**Background**
Staff in fluoroscopy and catheter rooms stand beside the patient for hours, in X-rays scattered from ahead and from the side. They need protective eyeglasses without optical power: a clear view ahead, protection at the sides, and temples that fold. They are worn through long cases and wiped with hospital disinfectant between users.

**Goals**
- Protection equal to 0.75 mm of lead in front and 0.50 mm at the sides, from 50 to 120 kV, certified to IEC 61331-3.
- Level rays should meet protection from straight ahead round to 110 degrees on each side.
- A clear opening of at least 50 x 35 mm for each eye.
- No more than 80 g complete.
- They stay on through a nod without a strap, and press on each side of the head with no more than 2 N.
- Each temple stays at any angle under its own weight, yet folds with less than 1 N at its tip.

**Constraints**
- Folded, they must fit the existing case, 160 x 60 x 45 mm inside.
- Putting them on a wide head pushes each temple tip outward with up to 2 N, several times a day.
- Surfaces against the skin must wipe clean, without small crevices at the nose.
- One adult size, 20,000 a year.
- Cost to make: at most 45 euros, bought parts and certification included.
- The maker is a spectacle frame shop that works in plastics and buys in everything else. Its moulds can release undercuts of no more than 0.25 mm.

---

**What has to be shielded, and what it weighs**

The shielding decides most of the weight, so I start there. I measure back from the face of the bridge and up from the bottom of the rims. I take the eye's own lens to lie 26 mm back and 32 mm from the middle.

For the front I compare two glasses. Plain lead flint at 5.2 g/cm3 needs about 2.4 mm to equal 0.75 mm of lead, or 12.5 mg per square millimetre. Lead-barium glass at 4.8 g/cm3 needs about 2.2 mm, or 10.6 mg. That leaves no margin: at the worst voltage I calculate 0.74 mm of lead, which is 0.01 mm short. So I allow 2.4 mm, which gives 0.74 x 2.4 / 2.2 = 0.81 mm, or 0.77 mm where the glass is ground 0.1 mm thin. With openings of 56.5 x 39 mm the lead-barium lenses weigh 22.1 g each. Flint with the same margin would add about 8 g to the pair and pass the 80 g, so I take lead-barium.

At the sides the same glass would need about 1.5 mm, or 7 mg per square millimetre. Lead sheet 0.5 mm thick weighs 5.7 mg, and it bends with a temple where glass would crack. I use lead, sealed in film to 0.6 mm so that nobody touches bare metal.

**Where the side shield divides**

A shield on the temple alone has to start behind the hinge knuckle. With the pivot 24 mm back, that leaves level rays open from the lens's edge, at about 66 degrees, to 90 degrees.

A long fixed wing on the front could carry one shield per side. To reach 110 degrees it must run back about 40 mm, and the pivot moves back some 10 mm with it. The second temple then folds out to about 44 mm, which leaves only about 1 mm in a 45 mm case. The temple's spring also gets shorter and presses harder.

So I split the shield. A short wing on the front ends at 29 mm and carries a piece 17.1 x 18.7 mm, which starts inside the end piece at 11.75 mm and passes outside the hinge without a notch. A second piece lies in the temple, from 26 to about 51 mm. The two lap by 2.85 mm when the temple is open. This costs two more shields, but the cover reaches about 124 degrees.

**Frame material and process**

A front with wings is 29 mm deep. Milled from solid, more than nine tenths of the block would become swarf, 20,000 times a year. The cost limit rules that out, and the volume pays for single-cavity steel moulds. I mould three pieces: the front and two temples.

The plastic must bear disinfectant and keep its size, because it grips glass. PA6 takes up water and swells too much for that. Clear copolyester hardly swells, and yields at about 43 MPa. It is dyed brown in the melt, so one shot gives the colour.

The front is drawn front to back with 1 degree of draft on its outline, and its rims are 4 mm deep. The temples are drawn sideways, which leaves the shield recess open along the draw.

**Holding the glass**

Each lens is a spherical shell of even thickness with a 120 degree ridge round its edge. The rim has a matching groove, with a front lip 0.6 mm high and a rear lip of 0.8 mm. Both are far beyond the 0.25 mm that the moulds release, so the openings are moulded plain and the grooves are milled.

The front is warmed and the lens goes in from ahead, one edge first, with the higher lip as a stop behind it. The ridge stands 0.5 mm above the front lip. Round an opening of about 158 mm circumference that is 2π x 0.5 / 158, or 2% of stretch. Seated, the flanks are 0.1 mm a side oversize: 0.4% of stretch, or about 6 MPa. The ridge has a flat land that stays 0.1 mm off the groove's bottom, so the glass bears on its flanks and not on its tip.

**Hinge and stop**

A moulded pin would save metal, but its drag could not be set or restored. I choose a stock nickel silver barrel hinge with an M1.6 x 5 screw. Tightening closes 0.02 mm of play and squeezes the middle knuckle, which gives the friction that holds the temple. The screw has a locking patch.

The temple opens until its shoulder butts against the end of the wing, about 4 mm outside the pivot. I size for 2.3 N at the tip, a little over the brief. The tip is 116 mm behind the pivot, so the hinge is pulled with 2.3 x 116 / 4 = 67 N.

A smooth tang could creep out under that, so the front leaf has two windows of 1.6 x 2.8 mm which the plastic fills. Four sheared faces of 4.3 mm2 carry 67 N at about 4 MPa. The temple leaf has two dovetails, 1.1 mm high and 5 mm long, which bear on the plastic at about 6 MPa. The front leaf sits in a post of 3.2 x 7 mm behind the end piece.

**Nose and ears**

Pads on wire arms adjust, but they add pieces and crevices that the brief doesn't want. I make a saddle instead: the inner rims and a raised rest behind each share one flat face, leaning 25 degrees from upright and splayed 25 degrees toward the rear. Each side offers an estimated 80 mm2. Even with all the weight on the nose and no friction, each flank carries 0.73 / (2 sin 25° cos 25°) = 0.95 N, or about 12 kPa.

The temple is a leaf spring. It thins from about 4.2 mm at its shoulder to 2.6 mm at 78 mm back, then bows inward on a 95 mm radius and drops behind the ear. Open, the temples stand about 136 mm apart just ahead of the ears and 93 mm apart near the tips. At 92 mm back the arm is 8.7 mm high, so 2.3 N at the tip gives 2.3 x 48 / (8.7 x 2.57² / 6), about 12 MPa, or 13 with the edges rounded.

**Order of assembly**

The hinge leaves are moulded in. The temple shields are bonded into their recesses on 0.2 mm of elastic adhesive. The lenses are snapped into the warm front, and the wing shields slide in from behind on wet adhesive; this must come before the temples, which close the channel. Each temple then slides forward, its lip inside the wing, until its knuckle is in the fork. The screws go in last and are turned until both temples drag evenly.

**Check against the brief**

- Front protection: not shown until certified, as the thinnest glass passes by only 0.02 mm. I calculate 0.81 to 0.84 mm of lead from 50 to 120 kV, and at least 0.77 mm where the glass is ground 0.1 mm thin. The margin is small, so each batch needs its certificate. At 150 kV it falls to about 0.74.
- Side protection: 0.5 mm of lead by its thickness; certification to be tested. That is the limit itself, so the sheet must be ordered with no minus tolerance.
- Cover to 110 degrees: missed in two strips. The shields reach about 124 degrees, but 1.5 to 3 degrees pass through plain rim between the lens and the wing shield, and rays from the far side, at about 45 to 60 degrees, can reach each eye through the plain bridge. Before release, lead must be set into the bridge, and into the rim between each lens and its wing shield, lapping the glass; the room for it beside the hinge post has to be worked out. The model lacks this added lead in the bridge and rim.
- Clear opening: met, 56 x 38.8 mm at the narrower rear lip.
- Mass: about 74 g as drawn, of which 44 g is lenses; to be weighed again with the lead that the bridge and rim still need, which must fit in the 6 g left.
- Staying on through a nod: to be tested, above all on wet skin.
- Pressure on the head: to be tested; I estimate 0.5 to 1.5 N a side.
- Temple drag: to be tested; the screw sets it.
- Case: met. Folded, they take about 145 x 52 x 40 mm. The first temple folds 85 degrees and rests on the far rim, about 2 mm clear of the glass; the second rests on the first at 80.
- Spreading load: a single push is met by calculation in the arm, at just under a third of yield. Pushes several times a day aren't shown. The end piece and rim, estimated at 21 MPa, or 27 with the lens's grip, are to be tested under repeated pushes, and thickened if they crack.
- Wiping clean: met at the nose, which has no separate pads. The narrow gap round each temple shield faces the head, and is to be tested; if it holds dirt, adhesive must fill it flush. Disinfectant can crack plastic under tension, so the rims are to be tested in it with the lenses fitted.
- Cost: not costed. Three mouldings, stock hinges and screws, and flat die-cut shields serve it, but before release the lenses, moulds and certification must be priced and the whole summed against 45 euros.

Two weak spots remain. A sideways knock of about 8 N at a temple's tip bends the arm for good, and the end piece or rim may give first, at 2.3 x (43 - 6) / 21, or about 4 N; their sections have to be worked out. To bear 14 N the arm would have to be about a third thicker, which more than doubles its stiffness and its press on the head, so I keep it slim. The rims, the bridge and the space below the wings shield nothing, so rays from steeply below can still reach the eye. The brief asks for cover against level rays, so I leave the shields as they are, but the instructions must show this gap and tell staff to keep a lead glass screen between face and patient. Both spots stay open: the buyer has yet to say what knocks the glasses must bear, and whether level cover is enough.

design.py (build123d, millimetres) builds the pieces and their assembly, and ends with product, the parts list, where each made piece names the folder of its shop programs. Its other words: bodies: what moves as one, the first standing still; joins: how the copies of a body hold; joints: a tree, each at 0 in the pose drawn; holds_by: the pair that keeps a setting, or hand, or load; lifted: off the floor for this move; stops: copies that meet at the end of a range; order: each copy with the way it comes from, and how far; show: about six seconds of the product at work; yearly: how many are made in a year; spec: the ratings, loads, sizes and flows of such a product.

FILE: design.py
"""X-ray protective glasses: moulded front and temples on metal hinges, lead glass lenses, lead side shields.

Left and right are the wearer's: the left side lies at +x, and the right is its mirror image.
"""
from functools import cache
from math import atan, degrees, radians, sin, sqrt, tan

from build123d import *


# Front: points are (x, z), from the middle of the bridge and the bottom of the rims
BROW = [(0, 40.4), (6, 40.9), (17.5, 43.7), (29, 45.8), (40, 46.5), (55, 45.5), (66, 43.3)]
CORNER, HEEL, STEP = (71.8, 41.9), (72.8, 20.9), (69.1, 19.2)  # the end piece
CORNER_R, HEEL_R = 2.4, 1.6
RIM = [STEP, (65.9, 11.1), (56.4, 3.6), (38, -0.1), (23.5, 2.3), (14, 8), (8.3, 15.5), (5, 22.2), (3.2, 25.6), (0, 26.9)]
EYE = [(8.7, 27), (9.2, 32.6), (11.8, 36.7), (18, 39.5), (29, 41.5), (42, 42), (55, 40.7), (62.2, 36.5), (65.2, 27),
       (64.3, 17.5), (59.4, 9.6), (50, 4.3), (38, 2.8), (24.5, 5.3), (15.5, 11.4), (10.5, 19.5)]
CURVE_R, CURVE_Z = 260, 24  # front and lenses lie on one sphere about this height
FRONT_EDGE_R = 1.1
FRONT_T, BACK_EDGE_R, DRAFT = 4, 0.6, 1

# Lens seat: a V groove all round, with the higher lip toward the eye. Depths are measured back from the face of the front
LENS_T = 2.4  # of lead-barium glass: over 0.75 mm lead equivalent, even where ground 0.1 thin
GROOVE_AT, BEVEL, LENS_TILT = 2.1, 120, 8  # each lens faces outward by its place on the sphere
FRONT_LIP, REAR_LIP = 0.6, 0.8  # above the groove's bottom
LEAD_IN = 0.3  # chamfer round the lens opening
LENS_GRIP, TIP_CLEAR = 0.1, 0.1  # a side: each lens stretches its rim by the flanks, and is clear at the tip

# Nose saddle: the inner rims and a rest behind each share one face, which opens rearward as a nose does
REST_AT, REST_LEAN = (5.9, 20), 25  # on the rim's edge, and from upright
SPLAY, SPLAY_Y, CREST_R = 25, 1.5, 4.2
REST = [(3.3, 17), (5.3, 15.5), (7.3, 12)]  # rows of y and length
REST_BACK = 3.85  # from the rim's edge to the rest's side toward the lens
REST_R, REST_FLAT = 0.45, 0.1  # radius of its crest; depth to which the saddle flattens it

# Hinge: a stock nickel silver barrel hinge; one leaf is moulded into a post behind the end piece, the other into the temple
PIVOT_X, PIVOT_Y, PIVOT_Z = 67, 24, 31
KNUCKLE_R, TOP_KNUCKLE, MID_KNUCKLE, LOW_KNUCKLE = 1.5, 1.2, 1.6, 2.2
KNUCKLE_PLAY, KNUCKLE_ROOM = 0.01, 0.15  # on each face, taken up by the screw to set the drag; round the barrel
LEAF_T, LEAF_H, FORK_L, TANG_L, PLATE_L = 1, 5, 2.7, 9.5, 12  # lengths from the pivot
WINDOWS, WINDOW = (4.6, 7.6), (1.6, 2.8)  # in the front leaf's tang, which the plastic fills
DOVETAILS, DOVETAIL = (7.5, 11), (1.2, 2, 1.1)  # on the temple leaf: neck, head and height
POST_W, POST_H, POST_R = 3.2, 7, 0.6
SCREW_D, SCREW_PITCH, SCREW_L, SCREW_CLEAR = 1.6, 0.35, 5, 1.65  # spectacle screw M1.6 x 5
HEAD_D, HEAD_H, SLOT_W, SLOT_DEEP = 2.5, 0.9, 0.4, 0.45

# Side shields: the wing's runs from inside the end piece past the hinge, and the temple's laps it on the inside. Points are (y, z)
LAP_Y, SEAM_Y = PIVOT_Y + 2, PIVOT_Y + 5  # the temple's lip begins; the wing ends, and the open temple butts against it
SLOT_Y, SLOT_GAP = 11.6, 1.1  # floor and width of the slot in the end piece
WING_LOW, WING_TOP = 21.5, 40.5  # the channel in the wing
TEMPLE_SHIELD = [(PIVOT_Y, 21.5), (49.5, 20), (51.5, 34.5), (PIVOT_Y, 39.6)]  # cut off where the lip begins
SHIELD_T = 0.6  # 0.5 of lead, sealed in plastic film
SHIELD_R = 0.5
GLUE, SHIELD_ROOM = 0.2, 0.15  # elastic adhesive under each shield, and room round it

# Temple: points are (y, z), from the face of the bridge
OUTER_X = 71.8  # at the height of the pivot
TEMPLE_IN, TOE = 0.4, 2  # the inner face begins this far outside the pivot and runs outward, so that the temple thins
LAP_GAP = 0.15  # between the temple's lip and the wing
BEND_Y, BEND_R = 78, 95  # straight as far as the ear, then bowed round the head
TOP_EDGE = [(LAP_Y, 41.6), (37, 38.6), (54, 35.9), (88.5, 32.2), (109, 27.9), (126.5, 20.8), (137.2, 12.9), (146, 2.3)]
LOW_EDGE = [(141.4, -1.3), (134.3, 8.3), (124, 16.2), (110, 21.2), (92, 22.9), (73, 21.7), (56, 19), (42, 18.6), (LAP_Y, 20.1)]
TIP_R = 2.7
OUTER_R, INNER_R = 1.3, 0.6  # along the edges
BOW = 65  # degrees of the bow from which the temple is cut

LEAN = (HEEL[0] - CORNER[0]) / (CORNER[1] - HEEL[1])  # end pieces, hinges and temples lean in at the top
SLOPE = tan(radians(DRAFT))
FLANK = tan(radians(BEVEL / 2))
TOP_Z = max(z for _, z in BROW)
LENS_AXIS = Vector(0, 1, 0).rotate(Axis.Z, LENS_TILT)
SEAT = GLUE + SHIELD_T
TEMPLE_FLOOR = TEMPLE_IN + SEAT
WING_IN = TEMPLE_FLOOR + LEAF_T + LAP_GAP
SEAT_Z, LOW_Z = MID_KNUCKLE / 2 + TOP_KNUCKLE, -MID_KNUCKLE / 2 - LOW_KNUCKLE  # along the pivot
HINGE = Location((PIVOT_X, PIVOT_Y, PIVOT_Z), (0, -degrees(atan(LEAN)), 0))
TOED = HINGE * Rot(Z=-TOE)  # at the left pivot, with y along the inner faces of wing and temple
UP = (Align.CENTER, Align.CENTER, Align.MIN)


def flip(points):
    """The points on the other side of the bridge, in reverse order."""
    return [(-x, z) for x, z in points[::-1]]


def pair(body):
    return [body, body.mirror(Plane.YZ)]


def both_sides(place, across="x"):
    """A place on the left side, and on the right for a piece that is symmetric along that axis of its own."""
    plane = Plane(place)
    origin, x, z = (Vector(-v.X, v.Y, v.Z) for v in (plane.origin, plane.x_dir, plane.z_dir))
    return place, Location(Plane(origin, -x, z) if across == "x" else Plane(origin, x, -z))


def side(offset):
    """The plane of the left shields, that far outside the pivot."""
    return Plane(TOED * Pos(offset, -PIVOT_Y, -PIVOT_Z) * Location(Plane.YZ))


def ball(depth):
    """The sphere that lies that far behind the face of the front."""
    return Solid.make_sphere(CURVE_R - depth).moved(Location((0, CURVE_R, CURVE_Z), (0, 0, 90)))


def outline(y):
    """The outline of the front at y, drawn in by the draft."""
    half = BROW + [CORNER, HEEL] + RIM
    path = [Vector(p) for p in flip(half[1:2]) + half + flip(half[-2:-1])]
    inward = [(b - a).normalized().cross(Vector(0, 0, 1)) for a, b in zip(path, path[1:])]
    half = [tuple(p + (m + n) * (y * SLOPE / (1 + m.dot(n))))[:2] for p, m, n in zip(path[1:], inward, inward[1:])]
    brow, (corner, heel), rim = half[:len(BROW)], half[len(BROW):-len(RIM)], half[-len(RIM):]
    end_piece, along = [brow[-1], corner, heel, rim[0]], Vector(corner) - Vector(brow[-1])
    with BuildSketch(Plane.XZ.offset(-y)) as sketch:
        with BuildLine():
            Spline(flip(brow[1:]) + brow, tangents=[(along.X, -along.Y), along])
            Polyline(end_piece)
            Spline(rim + flip(rim[:-1]))
            Polyline(flip(end_piece))
        make_face()
        for (_, z), radius in ((corner, CORNER_R), (heel, HEEL_R)):
            fillet([v for v in sketch.vertices() if abs(v.Y - z) < 0.001], radius - y * SLOPE)
    return sketch.sketch


def eye_points(depth, grow, back=0, axis=Vector(0, 1, 0), count=60):
    """Points round the left lens opening at that depth, moved by grow into the rim and by back along the axis."""
    eye = Edge.make_spline([(x, 0, z) for x, z in EYE], periodic=True)
    points = [Vector(p.X, CURVE_R - sqrt((CURVE_R - depth) ** 2 - p.X ** 2 - (p.Z - CURVE_Z) ** 2), p.Z)
              for p in eye.positions(k / count for k in range(count))]
    return [p + (points[(k + 1) % count] - points[k - 1]).cross(axis).normalized() * grow + axis * back for k, p in enumerate(points)]


def eye_plug(rings):
    """A body through the left lens opening."""
    rings = [[(p.X, -FRONT_T, p.Z) for p in rings[0]], *rings, [(p.X, PIVOT_Y, p.Z) for p in rings[-1]]]
    splines = [Edge.make_spline(ring, periodic=True, parameters=list(range(len(ring) + 1))) for ring in rings]
    return Solid.make_loft([Wire([spline.trim(k / 4, (k + 1) / 4) for k in range(4)]) for spline in splines], ruled=True)


def opening():
    """Lead-in, front lip, rear lip and its broken edge."""
    rear = FRONT_LIP - REAR_LIP
    return eye_plug([eye_points(*row) for row in ((-LEAD_IN, 2 * LEAD_IN), (LEAD_IN, 0), (GROOVE_AT, 0), (GROOVE_AT + LEAD_IN, rear),
                                                  (FRONT_T - LEAD_IN, rear), (FRONT_T + LEAD_IN / 2, rear + LEAD_IN))])


def bevel(height, land=0):
    """A V about the lens's axis, that high over the opening, with a land to each side of its tip."""
    return eye_plug([eye_points(GROOVE_AT, height - abs(back) / FLANK, back, LENS_AXIS) for back in sorted({-LENS_T, -land, land, LENS_T})])


def face_room():
    """The room behind the front, between its two wings."""
    with BuildPart() as room:
        Box(CURVE_R, 3 * SEAM_Y, 3 * TOP_Z)
        add(ball(FRONT_T), mode=Mode.INTERSECT)
        for place in both_sides(Location(side(WING_IN))):
            split(bisect_by=Plane(place), keep=Keep.BOTTOM)
    return room.part


def nose_room():
    """The splayed saddle: two flat flanks under a round crest."""
    with BuildPart() as room:
        lean = radians(REST_LEAN)
        for y in (0, REST[-1][0] + 1):
            grow = (y - SPLAY_Y) * tan(radians(SPLAY))
            apex = REST_AT[1] + REST_AT[0] / tan(lean) + grow / sin(lean)
            with BuildSketch(Plane.XZ.offset(-y)) as arch:
                Polygon((0, apex), (-apex * tan(lean), 0), (apex * tan(lean), 0), align=None)
                fillet(arch.vertices().sort_by(Axis.Y)[-1], CREST_R + grow)
        loft(ruled=True)
    return room.part


def nose_rest():
    """A raised pad whose flat face lies on the flank of the nose."""
    with BuildPart() as rest:
        for y, length in REST:
            face, back = (y - SPLAY_Y) * tan(radians(SPLAY)) - REST_FLAT, REST_BACK - y * SLOPE
            with BuildSketch(Plane.XZ.offset(-y)), Locations(Location(REST_AT, REST_LEAN)), Locations(((face + back) / 2, 0)):
                SlotOverall(length, back - face, rotation=90)
        loft()
        fillet(rest.faces().sort_by(Axis.Y)[-1].edges(), REST_R)
    return rest.part


def hinge_post():
    """A drafted post behind the left end piece; the wing's shield passes outside it."""
    with BuildPart() as post:
        with BuildSketch(Plane(HINGE * Pos(0, -FORK_L, (SEAT_Z + LOW_Z) / 2) * Location(Plane.XZ))):
            RectangleRounded(POST_W, POST_H, POST_R)
        extrude(amount=PIVOT_Y - FORK_L - SLOT_Y, taper=-DRAFT / 2)
    return post.part


def wing_channel():
    """The seat of the left wing's shield: a slot in the end piece, and a channel along the wing that is open to the rear."""
    with BuildPart() as channel:
        for y in (SLOT_Y, SEAM_Y + 1):
            run = y - SLOT_Y
            with BuildSketch(Plane(TOED * Pos(WING_IN + SEAT, y - PIVOT_Y, (WING_LOW + WING_TOP) / 2 - PIVOT_Z) * Location(Plane.XZ))):
                Rectangle(SLOT_GAP + run * tan(radians(TOE + DRAFT / 2)), WING_TOP - WING_LOW + run * SLOPE, align=(Align.MAX, Align.CENTER))
        loft(ruled=True)
    return channel.part


@cache
def front_moulding():
    """Rims, bridge and end pieces in one with the wings, nose rests and hinge posts."""
    with BuildPart() as front:
        loft([outline(-1), outline(SEAM_Y)], ruled=True)
        add(ball(0), mode=Mode.INTERSECT)
        fillet(front.faces().filter_by(GeomType.SPHERE)[0].edges(), FRONT_EDGE_R)
        add(face_room(), mode=Mode.SUBTRACT)
        back = front.faces().filter_by(GeomType.SPHERE).sort_by(Axis.Y)[-1]
        rims = [e for e in back.edges() if abs(e.center().Z - PIVOT_Z) > 1]
        wings = [e for face in front.faces().filter_by(GeomType.PLANE) if abs(face.normal_at().X) > 0.99 and abs(face.center().X) < OUTER_X - 1
                 for e in face.edges() if abs((e % 0.5).Y) > 0.9]
        fillet(rims + wings, BACK_EDGE_R)  # the edges toward the wearer's face
        add(pair(nose_rest()) + pair(hinge_post()))
        add([nose_room(), *pair(wing_channel())], mode=Mode.SUBTRACT)
        add(pair(opening()), mode=Mode.SUBTRACT)
        add([place * make_front_leaf() for place in both_sides(HINGE)], mode=Mode.SUBTRACT)
    return front.part


def make_front():
    with BuildPart() as front:
        add(front_moulding())
        add(pair(bevel(FRONT_LIP)), mode=Mode.SUBTRACT)
    return front.part


def temple_wall(inset=0, outset=0):
    """The temple's course, straight and then bowed, as a leaning wall between its inner and outer face."""
    centre = Vector(OUTER_X - BEND_R - PIVOT_X, BEND_Y - PIVOT_Y)
    inner_r = TEMPLE_IN + inset - centre.dot(Vector(1, 0).rotate(Axis.Z, -TOE))
    with BuildPart() as wall:
        with BuildSketch(Plane(HINGE)):
            with BuildLine():
                ends = []
                for radius, start in ((inner_r, -TOE), (BEND_R + outset, 0)):
                    bow = CenterArc(centre, radius, start, BOW - start)
                    ends.append((Line(bow @ 0, bow @ 0 - (bow % 0) * BEND_Y) @ 1, bow @ 1))
                for inner, outer in zip(*ends):
                    Line(inner, outer)
            make_face()
        extrude(amount=2 * TOP_Z, both=True)
    return wall.part


def shield_outline(corners, grow=0):
    with BuildSketch() as sketch:
        Polygon(*corners, align=None)
        fillet(sketch.vertices(), SHIELD_R)
        if grow:
            offset(amount=grow)
    return sketch.sketch


@cache
def make_left_temple():
    """The side profile cut from the bowed wall, with the lip that laps the wing, the shield's recess and the leaf's bed."""
    with BuildPart() as temple:
        with BuildSketch(Plane.YZ) as profile:
            with BuildLine():
                for edge, other in ((TOP_EDGE, LOW_EDGE), (LOW_EDGE, TOP_EDGE)):
                    Spline(edge)
                    Line(edge[-1], other[0])
            make_face()
            fillet(profile.vertices().sort_by(Axis.X)[-2:], TIP_R)
        extrude(amount=2 * OUTER_X)
        add(temple_wall(), mode=Mode.INTERSECT)
        for way, radius in ((1, OUTER_R), (-1, INNER_R)):
            flanks = temple.faces().filter_by(lambda face: way * face.normal_at().X > 0.85)
            fillet(flanks.edges().filter_by(GeomType.LINE, reverse=True), radius)
        with BuildPart(mode=Mode.SUBTRACT):  # rebate for the wing's end
            Box(4 * OUTER_X, 2 * SEAM_Y, 4 * TOP_Z)
            split(bisect_by=side(WING_IN - LAP_GAP))
        with BuildSketch(side(TEMPLE_FLOOR)):  # open to the front
            add(shield_outline(TEMPLE_SHIELD, SHIELD_ROOM))
        extrude(amount=-2 * SEAT, taper=-4 * DRAFT, mode=Mode.SUBTRACT)
        add(TOED * make_temple_leaf(), mode=Mode.SUBTRACT)
    return temple.part


def make_right_temple():
    return make_left_temple().mirror(Plane.YZ)


@cache
def make_left_lens():
    """A spherical shell of even thickness with a V edge; a land keeps the tip off the groove's bottom."""
    with BuildPart() as lens:
        add(bevel(FRONT_LIP + LENS_GRIP, (LENS_GRIP + TIP_CLEAR) * FLANK))
        add(ball(GROOVE_AT - LENS_T / 2), mode=Mode.INTERSECT)
        add(ball(GROOVE_AT + LENS_T / 2), mode=Mode.SUBTRACT)
    return lens.part


def make_right_lens():
    return make_left_lens().mirror(Plane.YZ)


def shield_plate(corners):
    with BuildPart() as shield:
        with BuildSketch():
            add(shield_outline(corners))
        extrude(amount=SHIELD_T / 2, both=True)
    return shield.part


def make_temple_shield():
    return shield_plate(TEMPLE_SHIELD).split(Plane.YZ.offset(LAP_Y))


def make_wing_shield():
    front, rear, low, top = SLOT_Y + SHIELD_ROOM, SEAM_Y - SHIELD_ROOM, WING_LOW + SHIELD_ROOM, WING_TOP - SHIELD_ROOM
    return shield_plate([(front, low), (rear, low), (rear, top), (front, top)])


@cache
def make_front_leaf():
    """A fork, tapped in its lower knuckle, on a tang with two windows."""
    with BuildPart() as leaf:
        with BuildSketch(Plane.XY.offset(LOW_Z)):
            Circle(KNUCKLE_R)
            Rectangle(2 * KNUCKLE_R, FORK_L, align=(Align.CENTER, Align.MAX))
            Rectangle(LEAF_T, TANG_L, align=(Align.CENTER, Align.MAX))
        extrude(amount=SEAT_Z - LOW_Z)
        Box(2 * KNUCKLE_R, 2 * (KNUCKLE_R + KNUCKLE_ROOM), MID_KNUCKLE, mode=Mode.SUBTRACT)
        with BuildSketch(Plane.YZ), Locations([(-y, (SEAT_Z + LOW_Z) / 2) for y in WINDOWS]):
            RectangleRounded(*WINDOW, LEAF_T / 2)
        extrude(amount=LEAF_T, both=True, mode=Mode.SUBTRACT)
        Cylinder(SCREW_CLEAR / 2, SEAT_Z, align=UP, mode=Mode.SUBTRACT)
        Cylinder(SCREW_D / 2, 2 * LEAF_H, mode=Mode.SUBTRACT)  # tapped M1.6
    return leaf.part


@cache
def make_temple_leaf():
    """One knuckle on a plate with two dovetail anchors."""
    neck, head, height = DOVETAIL
    back = TEMPLE_FLOOR + LEAF_T
    with BuildPart() as leaf:
        with BuildSketch():
            with Locations((TEMPLE_FLOOR, 0)):
                Rectangle(LEAF_T, PLATE_L, align=Align.MIN)
            with Locations([(back, y) for y in DOVETAILS]):
                Polygon((0, -neck / 2), (height, -head / 2), (height, head / 2), (0, neck / 2), align=None)
            Circle(KNUCKLE_R + KNUCKLE_ROOM, mode=Mode.SUBTRACT)
        extrude(amount=LEAF_H / 2, both=True)
        with BuildSketch():
            Circle(KNUCKLE_R)
            Rectangle(back, KNUCKLE_R, align=Align.MIN)
            Circle(SCREW_CLEAR / 2, mode=Mode.SUBTRACT)
        extrude(amount=MID_KNUCKLE / 2 - KNUCKLE_PLAY, both=True)
    return leaf.part


def make_hinge_screw():
    with BuildPart() as screw:
        Cylinder(HEAD_D / 2, HEAD_H, align=UP)
        fillet(screw.edges().group_by(Axis.Z)[-1], HEAD_H * 0.35)
        with Locations((0, 0, HEAD_H)):
            Box(2 * HEAD_D, SLOT_W, 2 * SLOT_DEEP, mode=Mode.SUBTRACT)
        Cylinder(SCREW_D / 2, SCREW_L, align=(Align.CENTER, Align.CENTER, Align.MAX))
        chamfer(screw.edges().group_by(Axis.Z)[0], SCREW_PITCH * 0.6)
    return screw.part


if __name__ == "__main__":
    temple_shield, wing_shield, screw = make_temple_shield(), make_wing_shield(), make_hinge_screw()
    assembly = Compound(children=[
        Location() * make_front(),  # Front-1
        Location() * make_left_lens(),  # Left lens-1
        Location() * make_right_lens(),  # Right lens-1
        Location() * make_left_temple(),  # Left temple-1
        Location() * make_right_temple(),  # Right temple-1
        *[place * temple_shield for place in both_sides(Location(side(TEMPLE_IN + SHIELD_T / 2)), "z")],  # Temple shield
        *[place * wing_shield for place in both_sides(Location(side(WING_IN + SHIELD_T / 2)), "z")],  # Wing shield
        *[place * make_front_leaf() for place in both_sides(HINGE)],  # Front leaf
        *[place * make_temple_leaf() for place in both_sides(TOED, "z")],  # Temple leaf
        *[place * screw for place in both_sides(HINGE * Pos(Z=SEAT_Z))],  # Hinge screw
    ])

# The glasses are folded in the hand. Either temple alone comes to rest on the far rim; the one folded second rests on the first
FOLD, SECOND_FOLD = 85, 80
SIDES = [("Left", 1, 1), ("Right", 2, -1)]  # name, number of the copies, sign of x
FRAME = {"material": "copolyester", "finish": "#481505 plastic"}  # clear, dyed brown; it bears disinfectant and hardly swells
LENS = {"bought": "lead-barium glass lens 2.4 mm, 0.75 mm Pb at 50 to 120 kV (52% Pb, 17% Ba, 4.8 g/cm3), plano, edged with a V bevel",
        "material": "glass", "finish": "clear", "grams": 22.1}
SHIELD = {"bought": "lead sheet 0.5 mm, die cut, sealed in pale grey PET film", "material": "lead", "finish": "#eeeeec satin"}
LEAF = {"material": "nickel silver", "finish": "nickel"}

product = {
    "name": "X-ray protective glasses",
    "yearly": 20000,
    "pieces": {
        "Front": {"folder": "front", **FRAME},
        "Left temple": {"folder": "left_temple", **FRAME},
        "Right temple": {"folder": "right_temple", **FRAME},
        "Left lens": LENS,
        "Right lens": LENS,
        "Temple shield": {**SHIELD, "grams": 2.4},
        "Wing shield": {**SHIELD, "grams": 1.9},
        "Front leaf": {"bought": "spectacle barrel hinge 5 mm, front half with moulding-in tang, tapped M1.6", **LEAF, "grams": 0.55,
                       "threads": [{"male": False, "d": SCREW_D, "pitch": SCREW_PITCH, "from": [0, 0, -MID_KNUCKLE / 2], "to": [0, 0, LOW_Z]}]},
        "Temple leaf": {"bought": "spectacle barrel hinge 5 mm, temple half with moulding-in anchors", **LEAF, "grams": 0.7},
        "Hinge screw": {"bought": "spectacle screw M1.6 x 5, head 2.5, slotted, stainless, with locking patch", "material": "stainless steel 304",
                        "finish": "stainless steel", "grams": 0.093,
                        "threads": [{"male": True, "d": SCREW_D, "pitch": SCREW_PITCH, "from": [0, 0, 0], "to": [0, 0, -SCREW_L]}]},
    },
    "bodies": {"front": ["Front-1"],
               **{f"{name.lower()} temple": [f"{name} temple-1", f"Temple shield-{n}", f"Temple leaf-{n}"] for name, n, _ in SIDES}},
    "joins": [join for name, n, _ in SIDES for join in (
        [f"{name} lens-1", "Front-1", "snap"],
        ["Front-1", f"Front leaf-{n}", "overmould"], [f"{name} temple-1", f"Temple leaf-{n}", "overmould"],
        [f"Wing shield-{n}", "Front-1", "glue"], [f"Temple shield-{n}", f"{name} temple-1", "glue"])],
    "joints": [  # each screw squeezes the temple leaf's knuckle in the front leaf's fork
        {"name": f"{name.lower()} fold", "type": "hinge", "on": "front", "moves": f"{name.lower()} temple", "at": [sign * PIVOT_X, PIVOT_Y, PIVOT_Z],
         "axis": [-LEAN, 0, sign], "range": [0, FOLD], "lifted": True, "holds_by": [f"Front leaf-{n}", f"Temple leaf-{n}"]} for name, n, sign in SIDES],
    "stops": [{"joint": f"{name.lower()} fold", "at": angle, "between": [f"{name} temple-1", "Front-1"]} for name, _, _ in SIDES for angle in (0, FOLD)],

    "order": [
        {"put": ["Front leaf-1", "Front leaf-2"]},
        {"put": ["Front-1"], "from": [0, -1, 0], "travel": 20},  # moulded over them
        {"put": ["Left lens-1", "Right lens-1"], "from": [0, -1, 0], "travel": 20},
        *[step for name, n, sign in SIDES for step in (
            {"put": [f"Wing shield-{n}"], "from": [sign * tan(radians(TOE)), 1, 0], "travel": 25},
            {"group": f"{name.lower()} temple", "steps": [{"put": [f"Temple leaf-{n}"]},
                                                          {"put": [f"{name} temple-1"], "from": [sign, 0, 0], "travel": 10},  # moulded over it
                                                          {"put": [f"Temple shield-{n}"], "from": [-sign, 0, -LEAN], "travel": 10}]},
            {"put": [f"@{name.lower()} temple"], "from": [0, 1, 0], "travel": 15},
            {"put": [f"Hinge screw-{n}"], "from": [-sign * LEAN, 0, 1], "travel": 20})],
    ],

    "show": [{"move": {"left fold": FOLD}, "seconds": 1.5}, {"move": {"right fold": SECOND_FOLD}, "seconds": 1.5},
             {"move": {"right fold": 0}, "seconds": 1.5}, {"move": {"left fold": 0}, "seconds": 1.5}],
    "spec": {"size": [145, 145, 46.5], "grams": 74,
             "loads": [{"on": f"{name} temple-1", "newtons": 2.3, "way": [sign, 0, 0], "at": [sign * 49, 140, 5]}  # spread to pass a wide head
                       for name, _, sign in SIDES]},
}
